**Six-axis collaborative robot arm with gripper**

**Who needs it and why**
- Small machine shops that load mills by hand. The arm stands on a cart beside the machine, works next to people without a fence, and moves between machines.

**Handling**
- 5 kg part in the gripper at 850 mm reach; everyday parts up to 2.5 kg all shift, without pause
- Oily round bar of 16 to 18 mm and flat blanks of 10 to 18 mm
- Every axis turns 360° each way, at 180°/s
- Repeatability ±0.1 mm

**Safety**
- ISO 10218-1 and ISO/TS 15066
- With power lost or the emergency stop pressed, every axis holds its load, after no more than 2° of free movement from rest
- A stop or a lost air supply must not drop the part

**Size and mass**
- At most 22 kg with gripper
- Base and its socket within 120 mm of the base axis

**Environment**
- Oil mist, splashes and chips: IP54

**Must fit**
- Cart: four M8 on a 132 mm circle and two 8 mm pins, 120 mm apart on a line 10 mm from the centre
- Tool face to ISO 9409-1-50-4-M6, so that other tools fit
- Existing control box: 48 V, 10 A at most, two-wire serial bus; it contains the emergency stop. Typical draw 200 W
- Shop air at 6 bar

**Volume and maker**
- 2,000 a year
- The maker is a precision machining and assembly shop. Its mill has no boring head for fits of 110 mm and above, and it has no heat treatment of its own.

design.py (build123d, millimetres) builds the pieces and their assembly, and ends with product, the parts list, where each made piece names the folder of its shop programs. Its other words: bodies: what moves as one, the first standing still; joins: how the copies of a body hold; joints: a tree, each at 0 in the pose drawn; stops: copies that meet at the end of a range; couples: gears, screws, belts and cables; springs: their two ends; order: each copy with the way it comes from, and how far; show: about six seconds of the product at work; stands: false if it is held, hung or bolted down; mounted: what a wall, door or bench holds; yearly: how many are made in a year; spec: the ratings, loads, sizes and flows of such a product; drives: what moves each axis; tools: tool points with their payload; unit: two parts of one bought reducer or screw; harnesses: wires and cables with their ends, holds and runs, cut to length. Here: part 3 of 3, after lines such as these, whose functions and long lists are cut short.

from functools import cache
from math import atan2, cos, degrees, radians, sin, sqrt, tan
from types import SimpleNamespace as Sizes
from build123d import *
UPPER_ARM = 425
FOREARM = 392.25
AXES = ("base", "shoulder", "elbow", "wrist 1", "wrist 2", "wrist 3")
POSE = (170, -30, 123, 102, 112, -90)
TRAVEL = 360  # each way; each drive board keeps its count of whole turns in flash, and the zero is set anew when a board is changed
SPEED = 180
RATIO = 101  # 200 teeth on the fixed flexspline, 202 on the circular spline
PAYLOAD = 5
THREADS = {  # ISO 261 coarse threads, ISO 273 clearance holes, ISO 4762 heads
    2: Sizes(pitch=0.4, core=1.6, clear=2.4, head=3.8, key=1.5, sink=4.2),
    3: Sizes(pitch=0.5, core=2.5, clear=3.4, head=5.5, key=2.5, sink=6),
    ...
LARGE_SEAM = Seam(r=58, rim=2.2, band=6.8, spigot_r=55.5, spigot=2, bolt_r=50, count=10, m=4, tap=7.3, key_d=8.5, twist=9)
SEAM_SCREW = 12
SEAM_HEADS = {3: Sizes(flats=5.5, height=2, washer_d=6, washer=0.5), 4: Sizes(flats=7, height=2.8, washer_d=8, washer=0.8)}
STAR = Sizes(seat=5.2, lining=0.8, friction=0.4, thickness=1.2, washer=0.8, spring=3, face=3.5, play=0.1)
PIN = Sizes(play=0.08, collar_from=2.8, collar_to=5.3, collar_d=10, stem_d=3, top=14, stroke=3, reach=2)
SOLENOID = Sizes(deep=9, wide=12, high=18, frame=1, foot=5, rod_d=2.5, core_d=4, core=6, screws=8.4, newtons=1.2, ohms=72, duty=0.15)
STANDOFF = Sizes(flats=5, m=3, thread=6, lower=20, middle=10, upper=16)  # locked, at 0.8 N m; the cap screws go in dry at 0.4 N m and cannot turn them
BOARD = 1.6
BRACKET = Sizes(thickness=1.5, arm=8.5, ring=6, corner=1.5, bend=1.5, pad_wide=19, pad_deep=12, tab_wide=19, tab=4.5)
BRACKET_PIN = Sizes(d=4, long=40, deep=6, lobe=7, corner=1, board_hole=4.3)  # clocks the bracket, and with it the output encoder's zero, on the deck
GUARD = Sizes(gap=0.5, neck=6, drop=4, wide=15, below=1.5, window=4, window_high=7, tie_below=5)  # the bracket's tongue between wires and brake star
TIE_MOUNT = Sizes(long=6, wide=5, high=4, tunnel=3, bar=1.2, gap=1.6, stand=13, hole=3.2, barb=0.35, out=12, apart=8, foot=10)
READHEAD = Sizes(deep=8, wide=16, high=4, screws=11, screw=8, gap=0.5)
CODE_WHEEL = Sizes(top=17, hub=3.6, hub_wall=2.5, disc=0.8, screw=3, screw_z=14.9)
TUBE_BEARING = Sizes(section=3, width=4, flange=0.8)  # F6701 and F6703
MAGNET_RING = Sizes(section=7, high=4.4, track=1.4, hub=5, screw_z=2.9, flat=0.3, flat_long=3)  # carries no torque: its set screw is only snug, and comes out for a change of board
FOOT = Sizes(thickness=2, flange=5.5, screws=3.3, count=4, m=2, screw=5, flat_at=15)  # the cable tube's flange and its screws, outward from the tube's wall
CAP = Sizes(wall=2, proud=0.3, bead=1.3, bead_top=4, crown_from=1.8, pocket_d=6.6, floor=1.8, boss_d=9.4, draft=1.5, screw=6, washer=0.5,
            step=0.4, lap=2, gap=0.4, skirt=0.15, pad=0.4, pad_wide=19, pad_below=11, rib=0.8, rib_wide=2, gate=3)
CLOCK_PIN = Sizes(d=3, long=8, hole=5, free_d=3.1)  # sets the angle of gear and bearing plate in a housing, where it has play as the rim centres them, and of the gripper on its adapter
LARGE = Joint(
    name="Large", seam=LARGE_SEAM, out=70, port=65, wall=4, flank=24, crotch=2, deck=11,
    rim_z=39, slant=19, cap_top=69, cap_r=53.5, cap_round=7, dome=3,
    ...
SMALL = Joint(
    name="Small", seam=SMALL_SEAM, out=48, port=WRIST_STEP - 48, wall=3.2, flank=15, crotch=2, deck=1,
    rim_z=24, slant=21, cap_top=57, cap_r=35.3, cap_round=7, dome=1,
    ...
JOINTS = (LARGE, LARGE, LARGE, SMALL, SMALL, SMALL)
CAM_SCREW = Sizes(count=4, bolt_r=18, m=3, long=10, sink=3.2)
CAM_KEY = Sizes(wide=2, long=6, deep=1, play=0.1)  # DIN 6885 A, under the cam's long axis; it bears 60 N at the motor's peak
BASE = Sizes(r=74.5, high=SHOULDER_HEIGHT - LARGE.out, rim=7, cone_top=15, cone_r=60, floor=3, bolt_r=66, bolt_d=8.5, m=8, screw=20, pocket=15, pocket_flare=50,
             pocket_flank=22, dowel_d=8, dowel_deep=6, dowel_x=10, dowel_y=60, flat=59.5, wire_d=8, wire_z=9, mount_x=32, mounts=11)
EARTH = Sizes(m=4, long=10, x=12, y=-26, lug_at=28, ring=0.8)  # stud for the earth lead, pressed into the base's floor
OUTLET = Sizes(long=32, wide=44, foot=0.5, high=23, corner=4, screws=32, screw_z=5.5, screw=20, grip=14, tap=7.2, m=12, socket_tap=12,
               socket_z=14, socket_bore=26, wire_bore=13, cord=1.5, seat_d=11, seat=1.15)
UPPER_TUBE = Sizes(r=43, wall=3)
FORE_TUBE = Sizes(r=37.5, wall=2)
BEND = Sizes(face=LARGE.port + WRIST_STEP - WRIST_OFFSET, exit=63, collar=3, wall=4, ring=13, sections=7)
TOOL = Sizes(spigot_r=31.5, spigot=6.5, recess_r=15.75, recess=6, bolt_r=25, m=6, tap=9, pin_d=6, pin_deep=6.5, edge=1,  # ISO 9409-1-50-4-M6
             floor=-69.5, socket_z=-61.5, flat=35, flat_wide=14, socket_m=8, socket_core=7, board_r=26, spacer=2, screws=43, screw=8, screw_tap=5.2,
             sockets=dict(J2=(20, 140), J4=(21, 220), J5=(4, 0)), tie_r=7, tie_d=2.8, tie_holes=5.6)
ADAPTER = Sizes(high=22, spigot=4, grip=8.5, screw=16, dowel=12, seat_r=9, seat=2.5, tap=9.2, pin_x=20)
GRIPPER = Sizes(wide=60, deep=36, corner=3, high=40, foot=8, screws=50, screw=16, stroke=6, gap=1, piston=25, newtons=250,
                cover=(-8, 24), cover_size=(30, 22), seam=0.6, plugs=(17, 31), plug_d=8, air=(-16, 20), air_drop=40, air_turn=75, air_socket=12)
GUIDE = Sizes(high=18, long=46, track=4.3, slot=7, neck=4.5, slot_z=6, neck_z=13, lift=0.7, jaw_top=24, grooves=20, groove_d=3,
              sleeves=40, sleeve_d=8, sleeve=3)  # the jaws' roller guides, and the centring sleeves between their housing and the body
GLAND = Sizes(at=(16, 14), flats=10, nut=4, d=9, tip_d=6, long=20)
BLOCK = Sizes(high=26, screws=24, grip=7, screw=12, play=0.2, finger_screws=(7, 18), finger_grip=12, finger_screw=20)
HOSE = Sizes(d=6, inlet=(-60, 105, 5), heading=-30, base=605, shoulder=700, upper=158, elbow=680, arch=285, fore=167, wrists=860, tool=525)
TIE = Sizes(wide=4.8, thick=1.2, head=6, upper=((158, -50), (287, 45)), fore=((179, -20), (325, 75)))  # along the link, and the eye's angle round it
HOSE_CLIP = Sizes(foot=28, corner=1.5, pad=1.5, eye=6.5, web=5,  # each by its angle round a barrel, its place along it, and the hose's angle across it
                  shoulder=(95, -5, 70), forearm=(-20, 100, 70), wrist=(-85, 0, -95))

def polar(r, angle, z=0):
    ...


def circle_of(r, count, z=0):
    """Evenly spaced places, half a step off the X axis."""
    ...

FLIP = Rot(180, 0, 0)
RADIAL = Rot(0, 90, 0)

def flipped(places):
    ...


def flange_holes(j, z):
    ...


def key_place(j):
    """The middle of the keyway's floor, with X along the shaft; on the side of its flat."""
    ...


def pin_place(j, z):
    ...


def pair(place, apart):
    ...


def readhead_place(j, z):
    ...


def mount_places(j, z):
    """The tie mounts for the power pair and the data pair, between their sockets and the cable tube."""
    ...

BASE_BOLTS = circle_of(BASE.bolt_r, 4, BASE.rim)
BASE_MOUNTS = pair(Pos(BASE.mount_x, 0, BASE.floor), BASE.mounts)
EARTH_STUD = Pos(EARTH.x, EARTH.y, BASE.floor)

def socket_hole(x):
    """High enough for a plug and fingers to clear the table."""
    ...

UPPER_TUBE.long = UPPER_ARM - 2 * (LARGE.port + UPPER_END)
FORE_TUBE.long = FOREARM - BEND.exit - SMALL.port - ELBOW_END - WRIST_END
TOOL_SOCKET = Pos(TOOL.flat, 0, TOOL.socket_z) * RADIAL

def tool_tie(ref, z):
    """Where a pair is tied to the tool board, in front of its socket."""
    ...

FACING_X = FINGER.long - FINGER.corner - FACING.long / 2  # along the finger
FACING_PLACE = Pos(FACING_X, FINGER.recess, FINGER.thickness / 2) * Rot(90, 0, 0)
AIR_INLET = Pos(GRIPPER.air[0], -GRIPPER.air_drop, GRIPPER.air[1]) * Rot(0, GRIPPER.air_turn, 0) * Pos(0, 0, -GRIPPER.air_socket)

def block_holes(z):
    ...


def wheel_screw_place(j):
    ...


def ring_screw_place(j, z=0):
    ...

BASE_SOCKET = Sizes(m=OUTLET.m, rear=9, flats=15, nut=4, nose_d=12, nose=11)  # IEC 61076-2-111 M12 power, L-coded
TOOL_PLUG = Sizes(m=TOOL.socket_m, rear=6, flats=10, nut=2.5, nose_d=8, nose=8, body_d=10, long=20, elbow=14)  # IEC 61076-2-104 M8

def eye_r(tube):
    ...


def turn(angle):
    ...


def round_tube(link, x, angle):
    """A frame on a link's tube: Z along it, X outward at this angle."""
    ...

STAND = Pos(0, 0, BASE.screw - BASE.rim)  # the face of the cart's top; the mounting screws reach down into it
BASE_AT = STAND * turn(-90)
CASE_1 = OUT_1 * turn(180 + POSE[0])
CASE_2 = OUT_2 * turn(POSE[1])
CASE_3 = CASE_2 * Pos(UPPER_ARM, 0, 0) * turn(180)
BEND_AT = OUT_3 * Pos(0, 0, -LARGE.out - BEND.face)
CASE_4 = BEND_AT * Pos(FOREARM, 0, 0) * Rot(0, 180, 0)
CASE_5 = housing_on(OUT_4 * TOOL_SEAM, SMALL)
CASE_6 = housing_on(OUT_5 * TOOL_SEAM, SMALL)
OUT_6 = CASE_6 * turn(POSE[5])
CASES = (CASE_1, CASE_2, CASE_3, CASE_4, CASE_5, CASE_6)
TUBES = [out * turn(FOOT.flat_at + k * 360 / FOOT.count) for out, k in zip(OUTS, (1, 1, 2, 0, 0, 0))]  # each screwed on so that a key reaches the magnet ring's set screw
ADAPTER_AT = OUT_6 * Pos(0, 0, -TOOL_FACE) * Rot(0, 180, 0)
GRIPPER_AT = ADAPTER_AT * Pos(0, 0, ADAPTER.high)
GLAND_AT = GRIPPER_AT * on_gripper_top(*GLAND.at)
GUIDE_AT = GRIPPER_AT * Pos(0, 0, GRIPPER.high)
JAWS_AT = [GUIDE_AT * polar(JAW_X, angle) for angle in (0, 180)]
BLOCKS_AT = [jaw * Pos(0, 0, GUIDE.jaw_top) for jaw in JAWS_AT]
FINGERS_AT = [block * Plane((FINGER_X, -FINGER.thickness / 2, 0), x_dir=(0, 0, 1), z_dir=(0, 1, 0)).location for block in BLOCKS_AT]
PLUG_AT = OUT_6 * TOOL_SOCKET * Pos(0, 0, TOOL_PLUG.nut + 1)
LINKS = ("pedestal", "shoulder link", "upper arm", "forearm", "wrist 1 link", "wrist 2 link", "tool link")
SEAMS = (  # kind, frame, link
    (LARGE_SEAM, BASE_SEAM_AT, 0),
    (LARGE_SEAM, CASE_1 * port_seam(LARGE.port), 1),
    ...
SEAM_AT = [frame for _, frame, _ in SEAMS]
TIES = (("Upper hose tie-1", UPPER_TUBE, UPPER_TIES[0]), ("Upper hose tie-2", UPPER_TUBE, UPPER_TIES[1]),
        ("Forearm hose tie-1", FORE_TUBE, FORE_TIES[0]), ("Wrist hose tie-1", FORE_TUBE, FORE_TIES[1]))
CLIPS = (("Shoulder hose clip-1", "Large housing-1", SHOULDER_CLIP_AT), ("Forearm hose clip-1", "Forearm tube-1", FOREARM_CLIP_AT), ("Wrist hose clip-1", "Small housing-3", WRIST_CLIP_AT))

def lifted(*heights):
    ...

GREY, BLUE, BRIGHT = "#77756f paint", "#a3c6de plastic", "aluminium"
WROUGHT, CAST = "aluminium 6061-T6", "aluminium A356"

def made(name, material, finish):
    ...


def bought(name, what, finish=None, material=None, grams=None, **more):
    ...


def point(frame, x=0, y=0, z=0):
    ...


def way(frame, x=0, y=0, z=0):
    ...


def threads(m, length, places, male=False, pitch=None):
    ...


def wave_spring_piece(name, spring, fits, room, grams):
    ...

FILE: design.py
def joint_pieces(j, grams):
    gear = f"strain wave reducer size {j.gear_size}, hat type, 100:1, with sealed crossed roller bearing"
    motor = f"frameless brushless motor {2 * j.stator_r:g} x {j.stack_w}, 48 V, 3500 rpm, {j.motor.torque} N m at {j.motor.amps} A, {j.motor.peak} N m peak"
    tube_bearing = f"flanged ball bearing {2 * j.tube_r:g}x{2 * (j.tube_r + TUBE_BEARING.section):g}x{TUBE_BEARING.width}"
    bearing = f"sealed ball bearing {j.bearing.name}-2RS, {2 * j.bearing.bore_r:g}x{2 * j.bearing.r:g}x{j.bearing.width}"  # the seals keep the gear's grease from motor, brake and encoders
    shaft, size = f"{2 * j.shaft_r:g}", j.name
    return {
        **made(f"{size} housing", CAST, GREY),
        **made(f"{size} cap", "PC-ABS", BLUE),
        **made(f"{size} cap gasket", "foam", "light grey rubber"),
        **made(f"{size} slide ring", "PTFE", "light grey plastic"),
        **made(f"{size} output flange", "aluminium 7075-T6", BRIGHT),
        **made(f"{size} bearing plate", WROUGHT, BRIGHT),
        **made(f"{size} motor shaft", "alloy steel 42CrMo4", "steel"),
        **made(f"{size} cable tube", WROUGHT, BRIGHT),
        **made(f"{size} brake star", "spring steel", "blackened steel"),
        **made(f"{size} pressure washer", "stainless steel 304", "steel"),
        **made(f"{size} brake pin", "alloy steel 42CrMo4", "steel"),
        **made(f"{size} encoder bracket", "aluminium 5052-H32", BRIGHT),
        **made(f"{size} drive board", "FR4", "#1d4f7c plastic"),
        **bought(f"{size} outer race", gear, "blackened steel", "bearing steel 100Cr6", grams.outer),
        **bought(f"{size} inner race", gear, "steel", "bearing steel 100Cr6", grams.inner, threads=threads(j.m, j.spline_w, flipped(flange_holes(j, j.race)))),
        **bought(f"{size} gear seal", gear, "black rubber", "rubber NBR", grams.seal),
        **bought(f"{size} circular spline", gear, "steel", "ductile iron", grams.spline),
        **bought(f"{size} flexspline", gear, "steel", "alloy steel 42CrMo4", grams.flex),
        **bought(f"{size} wave generator", gear, "steel", "bearing steel 100Cr6", grams.cam),
        **bought(f"{size} stator", motor, "copper", "electrical steel M270-35A", grams.stator),
        **bought(f"{size} rotor", motor, "blackened steel", "steel C45", grams.rotor),
        **bought(f"{size} bearing inner ring", bearing, "steel", "bearing steel 100Cr6", 0.4 * grams.bearing),
        **bought(f"{size} bearing outer ring", bearing, "steel", "bearing steel 100Cr6", 0.6 * grams.bearing),
        **wave_spring_piece(f"{size} preload spring", j.preload, f"for bore {2 * j.bearing.r:g}", j.preload_room, grams.preload),
        **bought(f"{size} tube bearing inner ring", tube_bearing, "steel", "bearing steel 100Cr6", 1.5),
        **bought(f"{size} tube bearing outer ring", tube_bearing, "steel", "bearing steel 100Cr6", 3),
        **bought(f"{size} friction lining", f"dry clutch lining {shaft}x{STAR.lining}, resin-bonded, friction {STAR.friction}", "#4a4036 plastic", "phenolic laminate", grams.lining),
        **wave_spring_piece(f"{size} clutch spring", j.clutch, f"for shaft {shaft}", STAR.spring, grams.clutch),
        **bought(f"{size} circlip", f"circlip DIN 471 {shaft}x{j.clip_w}", "blackened steel", "spring steel", 1, flexible=True),
        **bought(f"{size} code wheel", f"reflective encoder code wheel {2 * j.wheel_r} on hub", "chrome", WROUGHT, grams.wheel,
                 threads=threads(2, CODE_WHEEL.hub_wall, [wheel_screw_place(j)])),
        **bought(f"{size} magnet ring", f"absolute encoder magnet ring, bore {2 * j.tube_r:g}", "dark grey plastic", "stainless steel 430", grams.magnet,
                 threads=threads(2, MAGNET_RING.hub, [ring_screw_place(j)])),
        **bought(f"{size} tube bush", f"slit snap-on cable bush for tube {2 * j.tube_r:g}", "black plastic", "PA6", 0.2, flexible=True),
        **bought(f"{size} foot bush", f"flanged cable bush for bore {2 * j.tube_bore_r:g}", "black plastic", "PA6", 0.2),
        **bought(f"{size} gear screw", f"ISO4762 M{j.m}x{j.gear_screw}"),
        **bought(f"{size} flange screw", f"ISO4762 M{j.m}x{j.flange_screw}"),
    }


def standoff_piece(name, length):
    ends = threads(STANDOFF.m, STANDOFF.thread, [Pos()], male=True) + threads(STANDOFF.m, STANDOFF.thread, lifted(length))
    return bought(name, f"hexagon spacer, male-female, M3 x {length}", "nickel", "brass C360", round(0.18 * length, 1), threads=ends)


def seam_screw_piece(name, m, grams):
    washer = SEAM_HEADS[m].washer
    return bought(name, f"hexagon screw M{m}x{SEAM_SCREW} 10.9 with captive washer", "zinc steel", "bolt steel 23MnB4", grams, threads=threads(m, SEAM_SCREW - washer, lifted(-washer), male=True))


BRAKE_SOLENOID = f"open frame push solenoid 12 V 2 W, {PIN.stroke} mm stroke, {SOLENOID.newtons} N pulsed on 48 V"
# The gripper's valve stays where it was last switched, and its check valve keeps the grip if the air fails: a stop moves no jaw.
AIR_GRIPPER = (f"pneumatic parallel gripper, two double-acting cylinders {GRIPPER.piston}, roller guides, {GRIPPER.stroke} mm a jaw, {2 * GRIPPER.newtons} N at 6 bar, "
               "with swivel inlet, check valve, bistable 24 V 1 W valve and jaw sensor")
HOSE_TIE = "double loop cable tie 370 x 4.8"
SADDLE_CLIP = f"adhesive swivel clip for hose {HOSE.d}, foam saddle {HOSE_CLIP.foot} x {HOSE_CLIP.foot}"
PIECES = {
    **joint_pieces(LARGE, Sizes(outer=480, inner=455, seal=4, spline=175, flex=120, cam=145, stator=700, rotor=340, wheel=5, magnet=13, bearing=22, preload=2.1, clutch=2, lining=0.4)),
    **joint_pieces(SMALL, Sizes(outer=160, inner=115, seal=2, spline=45, flex=40, cam=27, stator=135, rotor=55, wheel=3, magnet=10, bearing=8, preload=0.7, clutch=0.5, lining=0.3)),
    **made("Base", WROUGHT, BRIGHT),
    **made("Cable outlet", WROUGHT, BRIGHT),
    **made("Upper tube", "aluminium 6063-T6", BRIGHT),
    **made("Upper tube end", WROUGHT, BRIGHT),
    **made("Elbow bend", CAST, GREY),
    **made("Forearm flare", WROUGHT, BRIGHT),
    **made("Forearm tube", "aluminium 6063-T6", BRIGHT),
    **made("Forearm end", WROUGHT, BRIGHT),
    **made("Tool flange", WROUGHT, BRIGHT),
    **made("Tool board", "FR4", "#1d4f7c plastic"),
    **made("Large flat ring", "rubber NBR", "black rubber"),
    **made("Bend flat ring", "rubber NBR", "black rubber"),
    **made("Small flat ring", "rubber NBR", "black rubber"),
    **made("Brake spring", "spring steel", "steel"),
    **made("Gripper adapter", WROUGHT, BRIGHT),
    **made("Finger block", WROUGHT, "black anodised aluminium"),
    **made("Finger", "aluminium 7075-T6", BRIGHT),
    **made("Finger facing", "rubber NBR", "light grey rubber"),
    **bought("Solenoid frame", BRAKE_SOLENOID, "zinc steel", "steel DC01", 6, threads=threads(2, SOLENOID.foot, flipped(pair(Pos(), SOLENOID.screws)))),
    **bought("Solenoid coil", BRAKE_SOLENOID, "#1f55b5 plastic", "copper", 5),
    **bought("Solenoid plunger", BRAKE_SOLENOID, "steel", "free-cutting steel 11SMnPb30", 1.5),
    **bought("Code reader", "reflective optical encoder sensor, two channels, 3.3 V", "black plastic", "PC", 0.1),
    **bought("Readhead", "absolute magnetic encoder readhead, 19 bit, 3.3 V", "#22382c plastic", "PBT-GF30", 2),
    **standoff_piece("Lower standoff", STANDOFF.lower),
    **standoff_piece("Middle standoff", STANDOFF.middle),
    **standoff_piece("Upper standoff", STANDOFF.upper),
    **seam_screw_piece("Large seam screw", 4, 2.3),
    **seam_screw_piece("Small seam screw", 3, 1.2),
    **bought("Large cam screw", f"ISO4762 M{CAM_SCREW.m}x{CAM_SCREW.long}"),
    **bought("Small cam key", f"parallel key DIN 6885 A {CAM_KEY.wide}x{CAM_KEY.wide}x{CAM_KEY.long}", "steel", "steel C45", 0.17),
    **bought("Tube screw", f"ISO4762 M{FOOT.m}x{FOOT.screw}"),

    **bought("Bracket pin", f"ISO2338 {BRACKET_PIN.d}x{BRACKET_PIN.long}"),
    **bought("Base screw", f"ISO4762 M{BASE.m}x{BASE.screw}"),
    **bought("Solenoid screw", "ISO4762 M2x6"),
    **bought("Readhead screw", f"ISO4762 M2x{READHEAD.screw}"),
    **bought("Readhead nut", "ISO4032 M2"),
    **bought("Retaining screw", "ISO4762 M2x6"),
    **bought("Cap washer", f"nylon washer 6 x 3.1 x {CAP.washer}", "white plastic", "PA6", 0.012),  # closes the screw's hole
    **bought("Cap screw", f"ISO7380 M3x{CAP.screw}"),
    **bought("Outlet O-ring", f"ORING {BASE.wire_d}x{OUTLET.cord}"),
    **bought("Outlet screw", f"ISO4762 M4x{OUTLET.screw}"),
    **bought("Tool board screw", f"ISO4762 M2x{TOOL.screw}"),
    **bought("Adapter screw", f"ISO4762 M6x{ADAPTER.screw}"),
    **bought("Gripper screw", f"ISO4762 M4x{GRIPPER.screw}"),
    **bought("Block screw", f"ISO4762 M4x{BLOCK.screw}"),
    **bought("Finger screw", f"ISO4762 M4x{BLOCK.finger_screw}"),
    **bought("Wheel set screw", f"ISO4026 M2x{CODE_WHEEL.screw}"),
    **bought("Ring set screw", f"ISO4026 M2x{MAGNET_RING.hub}"),
    **bought("Earth stud", f"STUD M{EARTH.m}x{EARTH.long}"),
    **bought("Earth nut", f"ISO4032 M{EARTH.m}"),
    **bought("Gear pin", f"ISO2338 {CLOCK_PIN.d}x{CLOCK_PIN.long}"),
    **bought("Gripper pin", f"ISO2338 {CLOCK_PIN.d}x{CLOCK_PIN.long}"),
    **bought("Standoff tie mount", f"push-in standoff cable tie mount, {TIE_MOUNT.stand} high, for hole {TIE_MOUNT.hole}", "white plastic", "PA6", 0.25, flexible=True),
    **bought("Floor tie mount", f"adhesive cable tie mount {TIE_MOUNT.foot} x {TIE_MOUNT.foot}", "white plastic", "PA6", 0.2),
    **bought("Dowel", f"ISO2338 {TOOL.pin_d}x{ADAPTER.dowel}"),
    **bought("Tool board spacer", "nylon spacer 4 x 2.2 x 2", "white plastic", "PA6", 0.05),
    **bought("Base connector", "M12 power panel connector, L-coded, 4 pins and earth, 63 V 16 A, IP67, with leads", "nickel", "brass C360", 22,
             threads=threads(OUTLET.m, BASE_SOCKET.rear, [Pos()], True, THREADS[OUTLET.m].pitch)),
    **bought("Tool connector", "M8 panel connector, 8 pins, 30 V 1.5 A, IP67, with leads", "nickel", "brass C360", 6,
             threads=threads(TOOL_PLUG.m, TOOL_PLUG.rear, [Pos()], True, 1) + threads(TOOL_PLUG.nose_d, TOOL_PLUG.nose, lifted(TOOL_PLUG.nut + TOOL_PLUG.nose), True, 1)),
    **bought("Tool plug", "M8 angled cable plug, 8 pins, 30 V 1.5 A", "black plastic", "PA6", 7, threads=threads(TOOL_PLUG.nose_d, TOOL_PLUG.nose - 1, [FLIP], pitch=1)),
    **bought("Upper hose tie", HOSE_TIE, "black plastic", "PA6", 2, flexible=True),
    **bought("Forearm hose tie", HOSE_TIE + ", natural", "white plastic", "PA6", 2, flexible=True),
    **bought("Wrist hose tie", HOSE_TIE, "black plastic", "PA6", 2, flexible=True),
    **bought("Shoulder hose clip", SADDLE_CLIP, "black plastic", "PA6", 1.6),
    **bought("Forearm hose clip", SADDLE_CLIP + ", natural", "white plastic", "PA6", 1.6),
    **bought("Wrist hose clip", SADDLE_CLIP, "black plastic", "PA6", 1.6),
    **bought("Gripper body", AIR_GRIPPER, BRIGHT, WROUGHT, 220),
    **bought("Gripper gland", AIR_GRIPPER, "black plastic", "PA6", 1.5),
    **bought("Gripper guide", AIR_GRIPPER, "black anodised aluminium", WROUGHT, 90),
    **bought("Gripper jaw", AIR_GRIPPER, "blackened steel", "steel C45", 68, threads=threads(4, GUIDE.jaw_top - GUIDE.high - GUIDE.lift, block_holes(GUIDE.jaw_top))),
}

# A joint's copies, by what carries them. Kinds in small letters come in two sizes.
ON_CASE = ("housing", "cap", "cap gasket", "slide ring", "bearing plate", "encoder bracket", "drive board", "outer race", "gear seal", "flexspline", "stator",
           "preload spring", "tube bearing outer ring", "gear screw", "Gear pin", "Bracket pin", "Standoff tie mount", "Brake spring", "Solenoid frame", "Solenoid coil", "Solenoid screw",
           "Code reader", "Readhead", "Readhead screw", "Readhead nut", "Lower standoff", "Middle standoff", "Upper standoff", "Cap washer", "Cap screw")
ON_OUTPUT = ("output flange", "inner race", "circular spline", "flange screw", "cable tube", "Tube screw", "tube bearing inner ring", "magnet ring", "Ring set screw", "tube bush", "foot bush")
ON_ROTOR = ("motor shaft", "wave generator", "cam screw", "cam key", "rotor", "bearing inner ring", "friction lining", "pressure washer", "clutch spring", "circlip", "code wheel", "Wheel set screw")
CASE_LINK = (1, 2, 2, 3, 4, 5)  # base and shoulder joints turn about their own outputs
OUTPUT_LINK = (0, 1, 3, 4, 5, 6)


def per_joint(kind, j):
    if kind.endswith("standoff") or kind in ("Cap washer", "Cap screw"):
        return len(j.posts)
    pairs = dict.fromkeys(("bearing inner ring", "bearing outer ring", "friction lining", "Solenoid screw", "Readhead screw", "Readhead nut", "Standoff tie mount"), 2)
    cam = {"cam screw": CAM_SCREW.count, "cam key": 0} if j is LARGE else {"cam screw": 0}
    return {"gear screw": j.gear_count, "flange screw": j.flange_count, "Tube screw": FOOT.count, **cam, **pairs}.get(kind, 1)


def copies(i, *kinds):
    """The names of joint i's copies of these kinds."""
    names = []
    for kind in kinds:
        shared = kind[0].isupper()
        before = sum(per_joint(kind, j) for j in JOINTS[:i] if shared or j is JOINTS[i])
        piece = kind if shared else f"{JOINTS[i].name} {kind}"
        names += [f"{piece}-{before + k + 1}" for k in range(per_joint(kind, JOINTS[i]))]
    return names


def copy(i, kind):
    return copies(i, kind)[0]


def numbered(piece, count, before=0):
    return [f"{piece}-{before + k + 1}" for k in range(count)]


def screws_of(k):
    seam = SEAMS[k][0]
    return numbered("Large seam screw" if seam.m == 4 else "Small seam screw", seam.count, sum(s.count for s, _, _ in SEAMS[:k] if s.m == seam.m))


FLAT_RINGS = numbered("Large flat ring", 5) + ["Bend flat ring-1"] + numbered("Small flat ring", 4)
BASE_SCREWS = numbered("Base screw", len(BASE_BOLTS))  # into the stand
LAPS = (("Upper tube end-1", "Upper tube-1"), ("Upper tube end-2", "Upper tube-1"), ("Forearm flare-1", "Forearm tube-1"), ("Forearm end-1", "Forearm tube-1"))
GRIPPER_CASE = ("Gripper body-1", "Gripper gland-1", "Gripper guide-1")
RETAINERS = dict(zip(range(6, 10), numbered("Retaining screw", 4)))


def bodies():
    links = [
        ["Base-1", *BASE_SCREWS, "Cable outlet-1", "Outlet O-ring-1", "Base connector-1", *numbered("Outlet screw", 2), "Earth stud-1", "Earth nut-1", *numbered("Floor tie mount", 2)],
        ["Shoulder hose clip-1"],
        ["Upper tube-1", *numbered("Upper tube end", 2), *numbered("Upper hose tie", 2)],
        ["Elbow bend-1", "Forearm flare-1", "Forearm tube-1", "Forearm end-1", "Forearm hose tie-1", "Wrist hose tie-1", "Forearm hose clip-1"],
        [],
        ["Wrist hose clip-1"],
        ["Tool flange-1", "Tool connector-1", "Tool board-1", *numbered("Tool board spacer", 2), *numbered("Tool board screw", 2), "Tool plug-1",
         "Gripper adapter-1", "Dowel-1", "Gripper pin-1", *numbered("Adapter screw", 4), *GRIPPER_CASE, *numbered("Gripper screw", 2)],
    ]
    others = {}
    for i, axis in enumerate(AXES):
        front, rear = copies(i, "bearing outer ring")
        links[CASE_LINK[i]] += [*copies(i, *ON_CASE), rear]
        links[OUTPUT_LINK[i]] += [*copies(i, *ON_OUTPUT), front]
        others[f"{axis} rotor"] = copies(i, *ON_ROTOR)
        others[f"{axis} brake star"] = copies(i, "brake star")
        others[f"{axis} brake pin"] = copies(i, "brake pin", "Solenoid plunger")
    for k, (_, _, link) in enumerate(SEAMS):
        links[link] += [*screws_of(k), FLAT_RINGS[k], *([RETAINERS[k]] if k in RETAINERS else [])]
    for k in range(2):
        others[f"jaw {k + 1}"] = [f"Gripper jaw-{k + 1}", f"Finger block-{k + 1}", f"Finger-{k + 1}", f"Finger facing-{k + 1}", *numbered("Block screw", 2, 2 * k), *numbered("Finger screw", 2, 2 * k)]
    return {**dict(zip(LINKS, links)), **others}


def joint_joins(i):
    shaft, tube = copies(i, "motor shaft", "cable tube")
    return [
        [*copies(i, "stator", "housing"), "glue"],
        [copy(i, "rotor"), shaft, "glue"],
        [copy(i, "circlip"), shaft, "snap"],
        *([inner, shaft, "press"] for inner in copies(i, "bearing inner ring")),
        [*copies(i, "Gear pin", "bearing plate"), "press"],
        *([[copy(i, "wave generator"), shaft, "press"]] if JOINTS[i] is SMALL else []),
        [*copies(i, "Bracket pin", "housing"), "press"],
        [*copies(i, "tube bearing outer ring", "encoder bracket"), "press"],
        [copy(i, "tube bush"), tube, "snap"],
        [copy(i, "foot bush"), tube, "press"],
        *([mount, copy(i, "encoder bracket"), "snap"] for mount in copies(i, "Standoff tie mount")),
        [*copies(i, "slide ring", "housing"), "press"],
        [*copies(i, "Code reader", "drive board"), "solder"],
    ]


def joint_motions(i):
    """The axis, its motor, the star that slips between its linings, and the brake pin, which the solenoid holds clear at 0."""
    name, j, case = AXES[i], JOINTS[i], LINKS[CASE_LINK[i]]
    line = {"at": point(CASES[i], z=j.race), "axis": way(CASES[i], z=1)}
    return [
        {"name": name, "type": "hinge", "on": LINKS[i], "moves": LINKS[i + 1], **line, "range": [-TRAVEL - POSE[i], TRAVEL - POSE[i]]},
        {"name": f"{name} motor", "type": "hinge", "on": case, "moves": f"{name} rotor", **line},
        {"name": f"{name} clutch", "type": "hinge", "on": f"{name} rotor", "moves": f"{name} brake star", **line, "holds_by": [copies(i, "friction lining")[1], copy(i, "brake star")]},
        {"name": f"{name} brake", "type": "slide", "on": case, "moves": f"{name} brake pin", "at": point(CASES[i] * pin_place(j, j.deck)), "axis": line["axis"], "range": [0, PIN.stroke]},
    ]


def put(names, frame, travel):
    """A step along the frame's Z axis: from above it if travel is positive."""
    return {"put": names, "from": way(frame, z=1 if travel > 0 else -1), "travel": abs(travel)}


def group(name, first, *steps):
    return {"group": name, "steps": [{"put": first}, *steps]}


def joint_steps(i, *more):
    """Gear cartridge, drive board and encoder bracket are built aside; then the joint, from both ends of its housing."""
    name, frame, j = AXES[i], CASES[i], JOINTS[i]
    front, rear = zip(copies(i, "bearing inner ring"), copies(i, "bearing outer ring"))
    under, over = copies(i, "friction lining")

    def from_cap(*kinds):
        return [put(copies(i, kind), frame, 130) for kind in kinds]

    def from_output(*kinds):
        return [put(copies(i, kind), frame, -140) for kind in kinds]

    if j is LARGE:
        keyed, shaft = [], [*from_cap("motor shaft"), *from_output("cam screw")]
    else:
        keyed, shaft = [group(f"{name} shaft", copies(i, "motor shaft"), put(copies(i, "cam key"), frame * key_place(j), 10))], [put([f"@{name} shaft"], frame, 130)]
    return [
        *keyed,
        group(f"{name} gear", copies(i, "outer race", "inner race", "gear seal", "circular spline", "flexspline", "wave generator"),
              *shaft, put(list(rear), frame, 100), put(list(front), frame, -30),
              *from_cap("preload spring", "bearing plate", "Gear pin", "rotor")),
        group(f"{name} board", copies(i, "drive board"),
              *from_output("Code reader"), put(copies(i, "Solenoid frame", "Solenoid coil", "Solenoid plunger"), frame, 30), *from_output("Solenoid screw")),
        group(f"{name} bracket", copies(i, "encoder bracket"),
              put(copies(i, "tube bearing inner ring", "tube bearing outer ring"), frame, 20), *from_cap("Readhead", "Readhead screw", "Standoff tie mount"), *from_output("Readhead nut")),
        group(f"{name} joint", copies(i, "housing"),
              *from_output("stator"), put([f"@{name} gear"], frame, -140), *from_output("gear screw", "slide ring", "output flange", "flange screw", "cable tube", "Tube screw", "foot bush"),
              *from_cap("Bracket pin", "Brake spring", "brake pin"), put([under], frame, 80), *from_cap("brake star"), put([over], frame, 80),
              *from_cap("pressure washer", "clutch spring", "circlip", "code wheel"), put(copies(i, "Wheel set screw"), frame * wheel_screw_place(j), 6),
              *from_cap("Lower standoff"), put([f"@{name} board"], frame, 80), *from_cap("Middle standoff"),
              put([f"@{name} bracket"], frame, 60), *from_cap("magnet ring"), put(copies(i, "Ring set screw"), TUBES[i] * RADIAL, 6),
              *from_cap("tube bush", "Upper standoff"), *more),
    ]


def start_screws(k):
    return put(screws_of(k), SEAM_AT[k], 20)


def twist_on(name, k, side):
    """Over the screw heads and round into the keyholes; side is 1 if the group brings the flange, -1 if it brings the screws."""
    seam, frame, _ = SEAMS[k]
    return {**put([f"@{name}"], frame, 40 * side), "turn": {"at": point(frame), "axis": way(frame, z=1), "angle": -side * seam.twist}}


def finger_steps(k):
    """A finger is faced and screwed into its block aside; then the block goes on its jaw."""
    block, n = BLOCKS_AT[k], k + 1
    return [group(f"faced finger {n}", [f"Finger-{n}"], put([f"Finger facing-{n}"], FINGERS_AT[k] * FACING_PLACE, 10)),
            group(f"finger {n}", [f"Finger block-{n}"], put([f"@faced finger {n}"], block * RADIAL, -25), put(numbered("Finger screw", 2, 2 * k), block * RADIAL, 30)),
            put([f"@finger {n}"], block * RADIAL, 35), put(numbered("Block screw", 2, 2 * k), block, 100)]


OUTLET_AT = BASE_AT * RADIAL
ORDER = [
    {"put": ["Base-1"]}, put(["Earth stud-1"], BASE_AT, -15), put(numbered("Floor tie mount", 2), BASE_AT, 20), group("outlet", ["Cable outlet-1"], put(["Outlet O-ring-1"], OUTLET_AT, -10)),
    put(["@outlet"], OUTLET_AT, 40), put(numbered("Outlet screw", 2), OUTLET_AT, 50), put(["Base connector-1"], OUTLET_AT, 30),
    put(["Earth nut-1"], BASE_AT, 20), put(BASE_SCREWS, BASE_AT, 40),
    start_screws(0), *joint_steps(0), twist_on("base joint", 0, 1),
    start_screws(1), *joint_steps(1), twist_on("shoulder joint", 1, 1),
    start_screws(2), group("upper tube", ["Upper tube-1"], put(["Upper tube end-1"], SEAM_AT[2], -40), put(["Upper tube end-2"], SEAM_AT[3], -40)), twist_on("upper tube", 2, 1),
    *joint_steps(2, start_screws(3)), twist_on("elbow joint", 3, -1),
    group("bend", ["Elbow bend-1"], start_screws(4)), twist_on("bend", 4, -1),
    start_screws(5), group("forearm tube", ["Forearm tube-1"], put(["Forearm flare-1"], SEAM_AT[5], -40), put(["Forearm end-1"], SEAM_AT[6], -40)), twist_on("forearm tube", 5, 1),
    *joint_steps(3, start_screws(6)), twist_on("wrist 1 joint", 6, -1), put([RETAINERS[6]], SEAM_AT[6] * RADIAL, 12),
    *joint_steps(4, start_screws(7)), twist_on("wrist 2 joint", 7, -1), put([RETAINERS[7]], SEAM_AT[7] * RADIAL, 12),
    *joint_steps(5, start_screws(8)), twist_on("wrist 3 joint", 8, -1), put([RETAINERS[8]], SEAM_AT[8] * RADIAL, 12),
    group("tool", ["Tool flange-1"], put(numbered("Tool board spacer", 2), OUT_6, 30), put(["Tool board-1"], OUT_6, 30), put(numbered("Tool board screw", 2), OUT_6, 40),
          put(["Tool connector-1"], PLUG_AT, 20), start_screws(9)),
    twist_on("tool", 9, -1), put([RETAINERS[9]], SEAM_AT[9] * RADIAL, 12),
    {"put": FLAT_RINGS, "in_place": "opened"},  # closed rings, each slipped on before its seam is joined and then stretched into place
    *(put(copies(i, kind), CASES[i], 55) for i in range(6) for kind in ("cap gasket", "cap", "Cap washer", "Cap screw")),
    group("adapter", ["Gripper adapter-1"], put(["Dowel-1"], ADAPTER_AT, -20), put(["Gripper pin-1"], ADAPTER_AT, 10)), put(["@adapter"], ADAPTER_AT, 20), put(numbered("Adapter screw", 4), ADAPTER_AT, 40),
    put([*GRIPPER_CASE, *numbered("Gripper jaw", 2)], ADAPTER_AT, 20), put(numbered("Gripper screw", 2), ADAPTER_AT, 80),
    *(step for k in range(2) for step in finger_steps(k)),
    put(["Tool plug-1"], PLUG_AT, 15),
    *(put([name], frame, 15) for name, _, frame in CLIPS),
    {"put": [name for name, _, _ in TIES], "in_place": "tied"},  # closed round the hose as it is laid
]

# ---------------------------------------------------------------- wiring
# 48 V, 10 A at most, and earth come to the base connector from the control box, which holds the overcurrent trip, the stop relays and a 2.2 ohm braking resistor.
# The stop button cuts the drives in two ways. Its relays open the 48 V and put the resistor across the arm: that takes 730 W at 40 V, more than the arm gives back,
# and under 42 V each board's voltage monitor drops gate drivers and brake pin with no processor. It also ends the run telegram, without which each board's
# second processor drops them at any voltage, and its first one ends the pulses of bridge and solenoid.
# A red and black power pair and a white and black RS-485 pair pass from board to board through each joint's cable tube, and end at the tool board.
# Each pair is tied before every plug, and is laid untwisted with the joint at the middle of its travel.
# Fuses: 3 A on the elbow's board for the wrists (J8), 1 A on the tool board, 0.25 A for each solenoid.
# Each drive board: bridge on 48 V to the motor (J5; 10 A and 15.3 A at the peak, or 2 A and 3.9 A); brake solenoid, pulsed on 48 V (J6); switched 12 V
# for the gate drivers; 3.3 V for both processors, code reader (U10) and the output encoder's readhead (J7).
# Tool board: 24 V 0.6 A, two inputs and two outputs to the tool connector, from which a cable reaches the gripper's two valve coils and its jaw sensor.
CHAIN_AMPS = (4.2, 3.2, 2.2, 1.4, 1, 0.7, 0.3)  # at 200 W, from the base connector to the tool board
POWER_WIRES = [Sizes(wire="1 mm2 silicone", r=1.25)] * 3 + [Sizes(wire="AWG22 flex", r=0.8)] * 3 + [Sizes(wire="AWG24 flex", r=0.7)]
DATA_WIRE = Sizes(wire="AWG26 flex", r=0.5)
WRIST_FEED = 3  # the first of the pairs behind the elbow's fuse
TOOL_NETS = dict(AI2="white", AI3="brown", DI1="green", DI0="yellow", **{"+24V": "grey"}, DO1="pink", DO0="blue", GND="red")
ENCODER_NETS = {"+3V3": "red", "GND": "black", "SCK": "yellow", "MISO": "green", "MOSI": "blue", "CS": "white"}
POWER_CUTS = ((55, 188, 24), (54, 184, 24), (54, 370, 54), (34, 560, 40), (22, 147, 40), (22, 147, 40), (22, 140, 6.5))  # free lengths, from tie to tie
DATA_CUTS = ((55, 178, 34), (50, 173, 34), (50, 370, 50), (34, 560, 45), (25, 145, 45), (25, 145, 45), (25, 134, 8.5))
LEAD_CUTS = {"Large": Sizes(motor=73, brake=15, encoder=20), "Small": Sizes(motor=60, brake=14, encoder=17), "tool": Sizes(connector=20, gripper=118), "earth": 75}


def spot(frame, r, angle, z):
    return point(frame * polar(r, angle, z))


def socket(i, ref):
    return {"board": copy(i, "drive board"), "ref": ref}


def leads(on, frame, pitch):
    """Wires that come with a unit: out along the frame's Z, in a row along its Y."""
    return {"on": on, "by": "lead", "at": point(frame), "out": way(frame, z=1), "row": way(frame, y=1), "pitch": pitch}


def tie(on, frame, **more):
    """A cable tie round a pair that runs along the frame's X."""
    return {"tie": on, "at": point(frame), "along": way(frame, x=1), **more}


def down_tube(i, ref, lift):
    """From a board's socket over its tie mount and down the cable tube, in which both pairs turn to suit the next link."""
    j, case, power = JOINTS[i], CASES[i], ref != "J4"
    (r, angle), x = j.sockets[ref], j.tube_bore_r * (0.45 if power else -0.5)
    top, which = j.bracket_top + TIE_MOUNT.stand + lift, 0 if power else 1
    mount = mount_places(j, top)[which]
    beyond = (BASE_AT, CASE_1, BEND_AT, CASE_5, CASE_6, OUT_6 * turn(180))[i]
    across = way(case.inverse() * beyond, -1, -1, -1)
    twist = (degrees(atan2(across[1], across[0])) + 225) % 360 - 180
    bore = [spot(case, x, twist * k / 4 - 45, j.tube_top + (j.tube_foot - j.tube_top) * k / 4) for k in range(5)]
    return socket(i, ref), [spot(case, r, angle, top - 4), tie(copies(i, "Standoff tie mount")[which], case * mount * turn(180)), point(case, x, j.tube_bore_r, top), *bore]


def out_of_port(i, ref, lift):
    """From a board's socket over its flat edge, and down the far side of the bracket's guard to the port."""
    j, side = JOINTS[i], -1 if ref == "J1" else 1
    x, y = j.guard + BRACKET.thickness + lift, side * (GUARD.wide + GUARD.window) / 4
    crest = j.magnet + (13 if j is LARGE and ref == "J1" else 5)
    guard = tie(copy(i, "encoder bracket"), CASES[i] * Pos(x, y, j.board - GUARD.tie_below) * RADIAL, after=copy(i, "Upper standoff"))  # through the open port
    return socket(i, ref), [point(CASES[i], j.board_flat, 1.6 * y, crest), point(CASES[i], x, 1.2 * y, j.bracket - 4), guard]


def base_leads(y, z, pitch):
    """Leads of the base connector, and their way through outlet and wall; y and z are from the middle of the bore."""
    rear = BASE_AT * Pos(0, y, z) * socket_hole(BASE.flat + OUTLET.long - BASE_SOCKET.rear) * FLIP
    return leads("Base connector-1", rear, pitch), [point(BASE_AT, x, y, BASE.wire_z + z) for x in (BASE.flat + 3, LARGE_SEAM.bore_r + 3)]


def chain_link(k, power):
    """Both ends of the pair that reaches joint k, or the tool, and the way between them."""
    side, lift = (-1, POWER_WIRES[k].r) if power else (1, 2 * DATA_WIRE.r)
    to_port, to_tube = ("J1", "J8" if k == WRIST_FEED else "J2") if power else ("J3", "J4")
    if k == 0:
        near, outward = base_leads(0, 1.4, 2 * lift) if power else base_leads(1.9, -1.6, lift)
        mount = tie(f"Floor tie mount-{1 if power else 2}", BASE_AT * BASE_MOUNTS[not power] * Pos(0, 0, TIE_MOUNT.high + lift) * turn(180))
        far, inward = down_tube(0, to_tube, lift)
        inward[1]["after"] = "@base joint"
        return near, {**far, "fitted_in_place": True, "after": "@base joint"}, [*outward, mount, point(BASE_AT, LARGE.tube_r, 2.5 * side, BASE.floor + 3), *inward[::-1]]
    near, outward = out_of_port(k - 1, to_port, lift) if k < 3 else down_tube(k - 1, to_tube, lift)
    if k == 6:
        outward[1]["after"] = "@tool"
        bridge = tie("Tool board-1", OUT_6 * tool_tie(to_tube, TOOL.floor + TOOL.spacer + BOARD + 2 * lift))
        return {**near, "after": "@tool"}, {"board": "Tool board-1", "ref": to_tube}, [*outward, bridge]
    if power and k > WRIST_FEED:  # its housing does not pass a wrist's foot bush, and goes on after threading
        near["fitted_in_place"] = True
    far, inward = down_tube(k, to_tube, lift) if k == 1 else out_of_port(k, to_port, lift)
    limb = {2: ((CASE_2, LARGE.out, 0), (CASE_2, UPPER_ARM / 2, 0), (CASE_3, LARGE.out, 0)), 3: ((BEND_AT, 15, 15), (BEND_AT, BEND.exit, 0), (BEND_AT, FOREARM - SMALL.port, 0))}
    return near, far, outward + [point(frame, x, 3 * side, z) for frame, x, z in limb.get(k, ())] + inward[::-1]


def harness(name, after, cuts, a, b, steps, wires, **laid):
    """One run; its steps are points and holds, and it has a free length before each hold and before its end."""
    holds, via = {}, ["a", cuts[0]]
    for step in steps:
        if isinstance(step, dict):
            holds[hold := f"t{len(holds) + 1}"] = step
            via += [hold, cuts[len(holds)]]
        else:
            via.append(step)
    return {"name": name, "after": after, "ends": {"a": a, "b": b}, "holds": holds, "runs": [{"via": [*via, "b"], **laid}],
            "wires": [[net, f"a.{pin}", f"b.{pin}", wire, amps] for pin, (net, wire, amps) in enumerate(wires, 1)]}


def chain_harnesses(k):
    name, after = ("tool", "Tool connector-1") if k == 6 else (AXES[k], f"@{AXES[k]} joint" if k else "Base connector-1")
    wire, amps, plus = POWER_WIRES[k].wire, CHAIN_AMPS[k], {WRIST_FEED: "+48V_WRISTS>+48V", 6: "+48V>+48V_IN"}.get(k, "+48V")
    return [harness(f"{name} power", after, POWER_CUTS[k], *chain_link(k, True), [(plus, f"{wire} red", amps), ("GND", f"{wire} black", amps)]),
            harness(f"{name} data", after, DATA_CUTS[k], *chain_link(k, False), [("BUS_A", f"{DATA_WIRE.wire} white", 0.05), ("BUS_B", f"{DATA_WIRE.wire} black", 0.05)], cover="twisted")]


def earth_lead():
    """To the base; from there the links are earthed through the bare faces of their screwed seams, the preloaded output bearings and the tubes' knurled lands."""
    near, outward = base_leads(-1.3, -1.5, 2 * POWER_WIRES[0].r)
    lug = BASE_AT * EARTH_STUD * turn(EARTH.lug_at)
    stud = {"on": "Earth stud-1", "by": f"ring M{EARTH.m}", "at": point(lug), "out": way(lug, x=1), "row": way(lug, z=1)}
    return harness("earth", "Base connector-1", [LEAD_CUTS["earth"]], near, stud, [*outward, point(lug, x=24, z=2)], [("PE", f"{POWER_WIRES[0].wire} green-yellow", 0)])


def joint_harnesses(i):
    j, name, case, cut = JOINTS[i], AXES[i], CASES[i], LEAD_CUTS[JOINTS[i].name]
    (r, angle), wall_r, plug_top = j.sockets["J5"], j.room_r - j.motor.wire_d / 2 - 1.2, j.board + BOARD + j.motor.plug
    arch, bend, low = (wall_r - r) / 2, 2.6 * j.motor.wire_d, j.deck - j.lip + j.motor.wire_d / 2 + 0.6
    winding = case * polar(j.stator_r - 2, angle, low) * RADIAL
    notch = [spot(case, wall_r + bend * (cos(radians(a)) - 1), angle, low + bend * (1 + sin(radians(a)))) for a in (-90, -60, -30, 0)]
    notch += [spot(case, r + arch * (1 + cos(radians(a))), angle, plug_top + arch * sin(radians(a))) for a in range(0, 180, 30)]
    coil = case * pin_place(j, j.board + SOLENOID.high - 1) * Rot(90, 0, 0) * Pos(0, 0, SOLENOID.wide / 2) * turn(90)
    side = 1 if j.sockets["J7"][1] > j.read_at else -1
    head = case * readhead_place(j, j.bracket_top + READHEAD.high - 1) * Rot(-90 * side, 0, 0) * Pos(0, 0, READHEAD.wide / 2) * turn(90)
    return [
        harness(f"{name} motor leads", f"@{name} board", [cut.motor], leads(copy(i, "stator"), winding, j.motor.wire_d), socket(i, "J5"), notch,
                [(f"PHASE_{leg}", f"{j.motor.wire} {colour}", j.motor.amps) for leg, colour in zip("UVW", ("red", "white", "black"))], dressed=True),
        harness(f"{name} brake leads", f"@{name} board", [cut.brake], leads(copy(i, "Solenoid frame"), coil, 1.25), socket(i, "J6"), [],
                [("COIL", "AWG28 flex red", 0.1), ("BRAKE", "AWG28 flex blue", 0.1)]),
        harness(f"{name} encoder leads", f"@{name} bracket", [cut.encoder], leads(copy(i, "Readhead"), head, 0.8), socket(i, "J7"), [],
                [(net, f"AWG30 flex {colour}", 0.1) for net, colour in ENCODER_NETS.items()]),
    ]


def tool_harnesses():
    rear = OUT_6 * TOOL_SOCKET * FLIP * Pos(0, 0, TOOL_PLUG.rear)
    pins = {str(k): point(rear * place) for k, place in enumerate([*circle_of(2, 7), Pos()], 1)}
    plug = {"on": "Tool connector-1", "drawn": "Tool plug-1", "by": "M8 8", "at": point(PLUG_AT, 0, TOOL_PLUG.elbow, TOOL_PLUG.long - TOOL_PLUG.body_d / 2 - 1), "out": way(PLUG_AT, y=1)}
    gland = {"on": "Gripper gland-1", "by": "lead", "at": point(GLAND_AT, z=GLAND.long), "out": way(GLAND_AT, z=1)}
    cores = [[net, str(list(TOOL_NETS).index(net) + 1), str(k), TOOL_NETS[net], 0.1] for k, net in enumerate(("+24V", "GND", "DO0", "DO1", "DI0"), 1)]
    return [
        harness("tool connector leads", "Tool connector-1", [LEAD_CUTS["tool"].connector], {"on": "Tool connector-1", "by": "lead", "at": point(rear), "out": way(rear, z=1), "pins": pins},
                {"board": "Tool board-1", "ref": "J5", "fitted_in_place": True}, [], [(net, f"AWG28 flex {colour}", 0.6 if net in ("+24V", "GND") else 0.1) for net, colour in TOOL_NETS.items()]),
        {"name": "gripper cable", "ends": {"a": plug, "b": gland}, "runs": [["a", LEAD_CUTS["tool"].gripper, point(GRIPPER_AT, -20, 56, -15), "b"]],
         "cables": [{"kind": "5x0.14 black sensor cable", "d": 3.9, "from": "a", "to": "b", "cores": cores}]},
    ]


def behind_tube(link, r, ties):
    """Half way from one tie to the next."""
    return point(round_tube(link, *(sum(both) / 2 for both in zip(*ties))), x=r + HOSE.d / 2 + 2)

def air_hose():
    """From the air supply on the cart's top round the shoulder, behind the upper tube, over the forearm's root and behind its tube, to the gripper."""
    holds = {f"t{k}": {"by": name, "at": point(frame, x=eye_r(tube)), "along": way(frame, z=1)} for k, (name, tube, frame) in enumerate(TIES, 1)}
    holds |= {f"c{k}": {"by": name, "at": point(frame, z=HOSE_CLIP.eye), "along": way(frame, x=1)} for k, (name, _, frame) in enumerate(CLIPS, 1)}
    ends = {"a": {"by": "open", "body": LINKS[0], "at": point(STAND, *HOSE.inlet), "out": way(turn(HOSE.heading), x=1)},
            "b": {"on": "Gripper body-1", "by": "fitting", "at": point(GRIPPER_AT * AIR_INLET), "out": way(GRIPPER_AT * AIR_INLET, z=-1)}}

    def loop(cut, frame, *points):
        return [cut, *(point(frame, *p) for p in points)]

    run = ["a", *loop(HOSE.base, STAND, (-55, 29, 20), (-87, -51, 15), (-85, -135, 6), (-28, -192, 24), (38, -168, 68), (61, -91, 94)),
           "c1", *loop(HOSE.shoulder, CASE_1, (-91, 58, -57), (-184, 42, -79), (-225, 20, -1), (-150, 28, 58), (-52, 49, 57), (45, 70, 58)),
           "t1", HOSE.upper, behind_tube(CASE_2, UPPER_TUBE.r, TIE.upper),
           "t2", *loop(HOSE.elbow, CASE_3, (64, 6, -73), (53, 80, -132), (111, 128, -188), (196, 95, -201), (211, 12, -163), (153, -48, -115)),
           "c2", *loop(HOSE.arch, BEND_AT, (82, -20, 50), (62, -53, 39), (56, -72, 4), (74, -65, -30), (105, -43, -45), (140, -23, -43)),
           "t3", HOSE.fore, behind_tube(BEND_AT, FORE_TUBE.r, TIE.fore),
           "t4", *loop(HOSE.wrists, CASE_4, (-46, 83, 7), (-125, 172, 32), (-129, 240, 126), (-52, 193, 195), (-3, 97, 145), (-7, 42, 37)),
           "c3", *loop(HOSE.tool, CASE_6, (-68, -55, 16), (-134, -88, 27), (-175, -143, 4), (-155, -179, -55), (-100, -158, -97), (-56, -99, -111)), "b"]
    return {"name": "air hose", "ends": ends, "holds": holds, "runs": [run], "cables": [{"kind": "blue PU hose 6x4", "d": HOSE.d, "from": "a", "to": "b"}]}


HARNESSES = [*(h for i in range(6) for h in joint_harnesses(i)), *(h for k in range(7) for h in chain_harnesses(k)), earth_lead(), *tool_harnesses(), air_hose()]

TORQUES = {"Large": {"rated": 108, "peak": 150}, "Small": {"rated": 11, "peak": 28}}  # the gears' limits; the motors give more
# Between the fingers, 3 kg keep every joint within its rated torque; 5 kg ask up to 115 N m of the shoulder and 16.3 of wrist 1, and are for short lifts.
TOOL_POINT = point(GUIDE_AT, z=GUIDE.jaw_top + FACING_X)  # between the fingers' facings

product = {
    "name": "Six-axis collaborative robot arm, 5 kg, with gripper",
    "yearly": 2000,
    "pieces": PIECES,
    "bodies": bodies(),
    "joins": [
        *(join for i in range(6) for join in joint_joins(i)),
        *([end, tube, join] for end, tube in LAPS for join in ("glue", "press")),
        ["Dowel-1", "Gripper adapter-1", "press"], ["Gripper pin-1", "Gripper adapter-1", "press"], ["Earth stud-1", "Base-1", "press"],
        *([mount, "Base-1", "glue"] for mount in numbered("Floor tie mount", 2)),
        *([f"Finger facing-{k}", f"Finger-{k}", "glue"] for k in (1, 2)),
        *([name, "Upper tube-1" if tube is UPPER_TUBE else "Forearm tube-1", "tie"] for name, tube, _ in TIES),
        *([name, on, "glue"] for name, on, _ in CLIPS),
    ],
    "joints": [
        *(motion for i in range(6) for motion in joint_motions(i)),
        *({"name": name, "type": "slide", "on": LINKS[6], "moves": f"jaw {k + 1}", "at": point(JAWS_AT[k], z=GUIDE.neck_z), "axis": way(JAWS_AT[k], x=1), "range": [0, GRIPPER.stroke]}
          for k, name in enumerate(("near jaw", "far jaw"))),
    ],
    "couples": [{"follows": f"{axis} motor", "drive": axis, "ratio": RATIO if CASE_LINK[i] == i else -RATIO, "between": copies(i, "wave generator", "circular spline"), "unit": True}
                for i, axis in enumerate(AXES)],
    "stops": [
        *({"joint": f"{axis} brake", "at": at, "between": copies(i, "Solenoid plunger", stop)} for i, axis in enumerate(AXES) for at, stop in ((0, "Solenoid frame"), (PIN.stroke, "Solenoid coil"))),
        *({"joint": name, "at": at, "between": [f"Gripper jaw-{k + 1}", "Gripper guide-1"]} for k, name in enumerate(("near jaw", "far jaw")) for at in (0, GRIPPER.stroke)),
    ],
    "springs": [{"copy": copy(i, "Brake spring"), "from": [LINKS[CASE_LINK[i]], point(CASES[i] * pin_place(j, j.deck))],
                 "to": [f"{AXES[i]} brake pin", point(CASES[i] * pin_place(j, j.deck + PIN.collar_from))]} for i, j in enumerate(JOINTS)],
    "drives": [
        *({"joint": axis, "by": copies(i, "stator", "rotor"), **TORQUES[JOINTS[i].name], "speed": SPEED, "brake": True} for i, axis in enumerate(AXES)),
        *({"joint": name, "by": ["Gripper guide-1", f"Gripper jaw-{k + 1}"], "rated": GRIPPER.newtons, "peak": GRIPPER.newtons, "speed": 100}  # one wedge moves both jaws together
          for k, name in enumerate(("near jaw", "far jaw"))),
        *({"joint": f"{axis} brake", "by": copies(i, "Solenoid coil", "Solenoid plunger"), "rated": SOLENOID.newtons, "peak": SOLENOID.newtons, "speed": 100} for i, axis in enumerate(AXES)),
    ],
    "tools": [{"on": "Gripper body-1", "at": TOOL_POINT, "payload_kg": PAYLOAD}],
    "harnesses": HARNESSES,
    "order": ORDER,
    "show": [
        {"move": {"base": 25, "shoulder": 42, "elbow": -22, "wrist 1": 8, "wrist 2": -20, "near jaw": GRIPPER.stroke, "far jaw": GRIPPER.stroke}, "seconds": 1.4},
        {"move": {"near jaw": 0, "far jaw": 0}, "seconds": 0.4},
        {"move": {"base": 0, "shoulder": 10, "elbow": -15, "wrist 1": -15, "wrist 2": 0, "wrist 3": 45}, "seconds": 1},
        {"move": {"base": -110, "shoulder": 50, "elbow": -45, "wrist 1": -40, "wrist 2": -60, "wrist 3": 180}, "seconds": 1.6},
        {"move": {"near jaw": GRIPPER.stroke, "far jaw": GRIPPER.stroke}, "seconds": 0.4},
        {"move": {"base": 0, "shoulder": 0, "elbow": 0, "wrist 1": 0, "wrist 2": 0, "wrist 3": 0, "near jaw": 0, "far jaw": 0}, "seconds": 1.8},
    ],
    "stands": False,
    "mounted": ["Base-1", *BASE_SCREWS],
    "spec": {"grams": 18400 + 800, "volts": 48, "watts": 200, "ip": 54, "mates": [["Base-1", "PCD 132"], ["Tool flange-1", "PCD 50"]]},  # the gripper's 800 g are an estimate
}
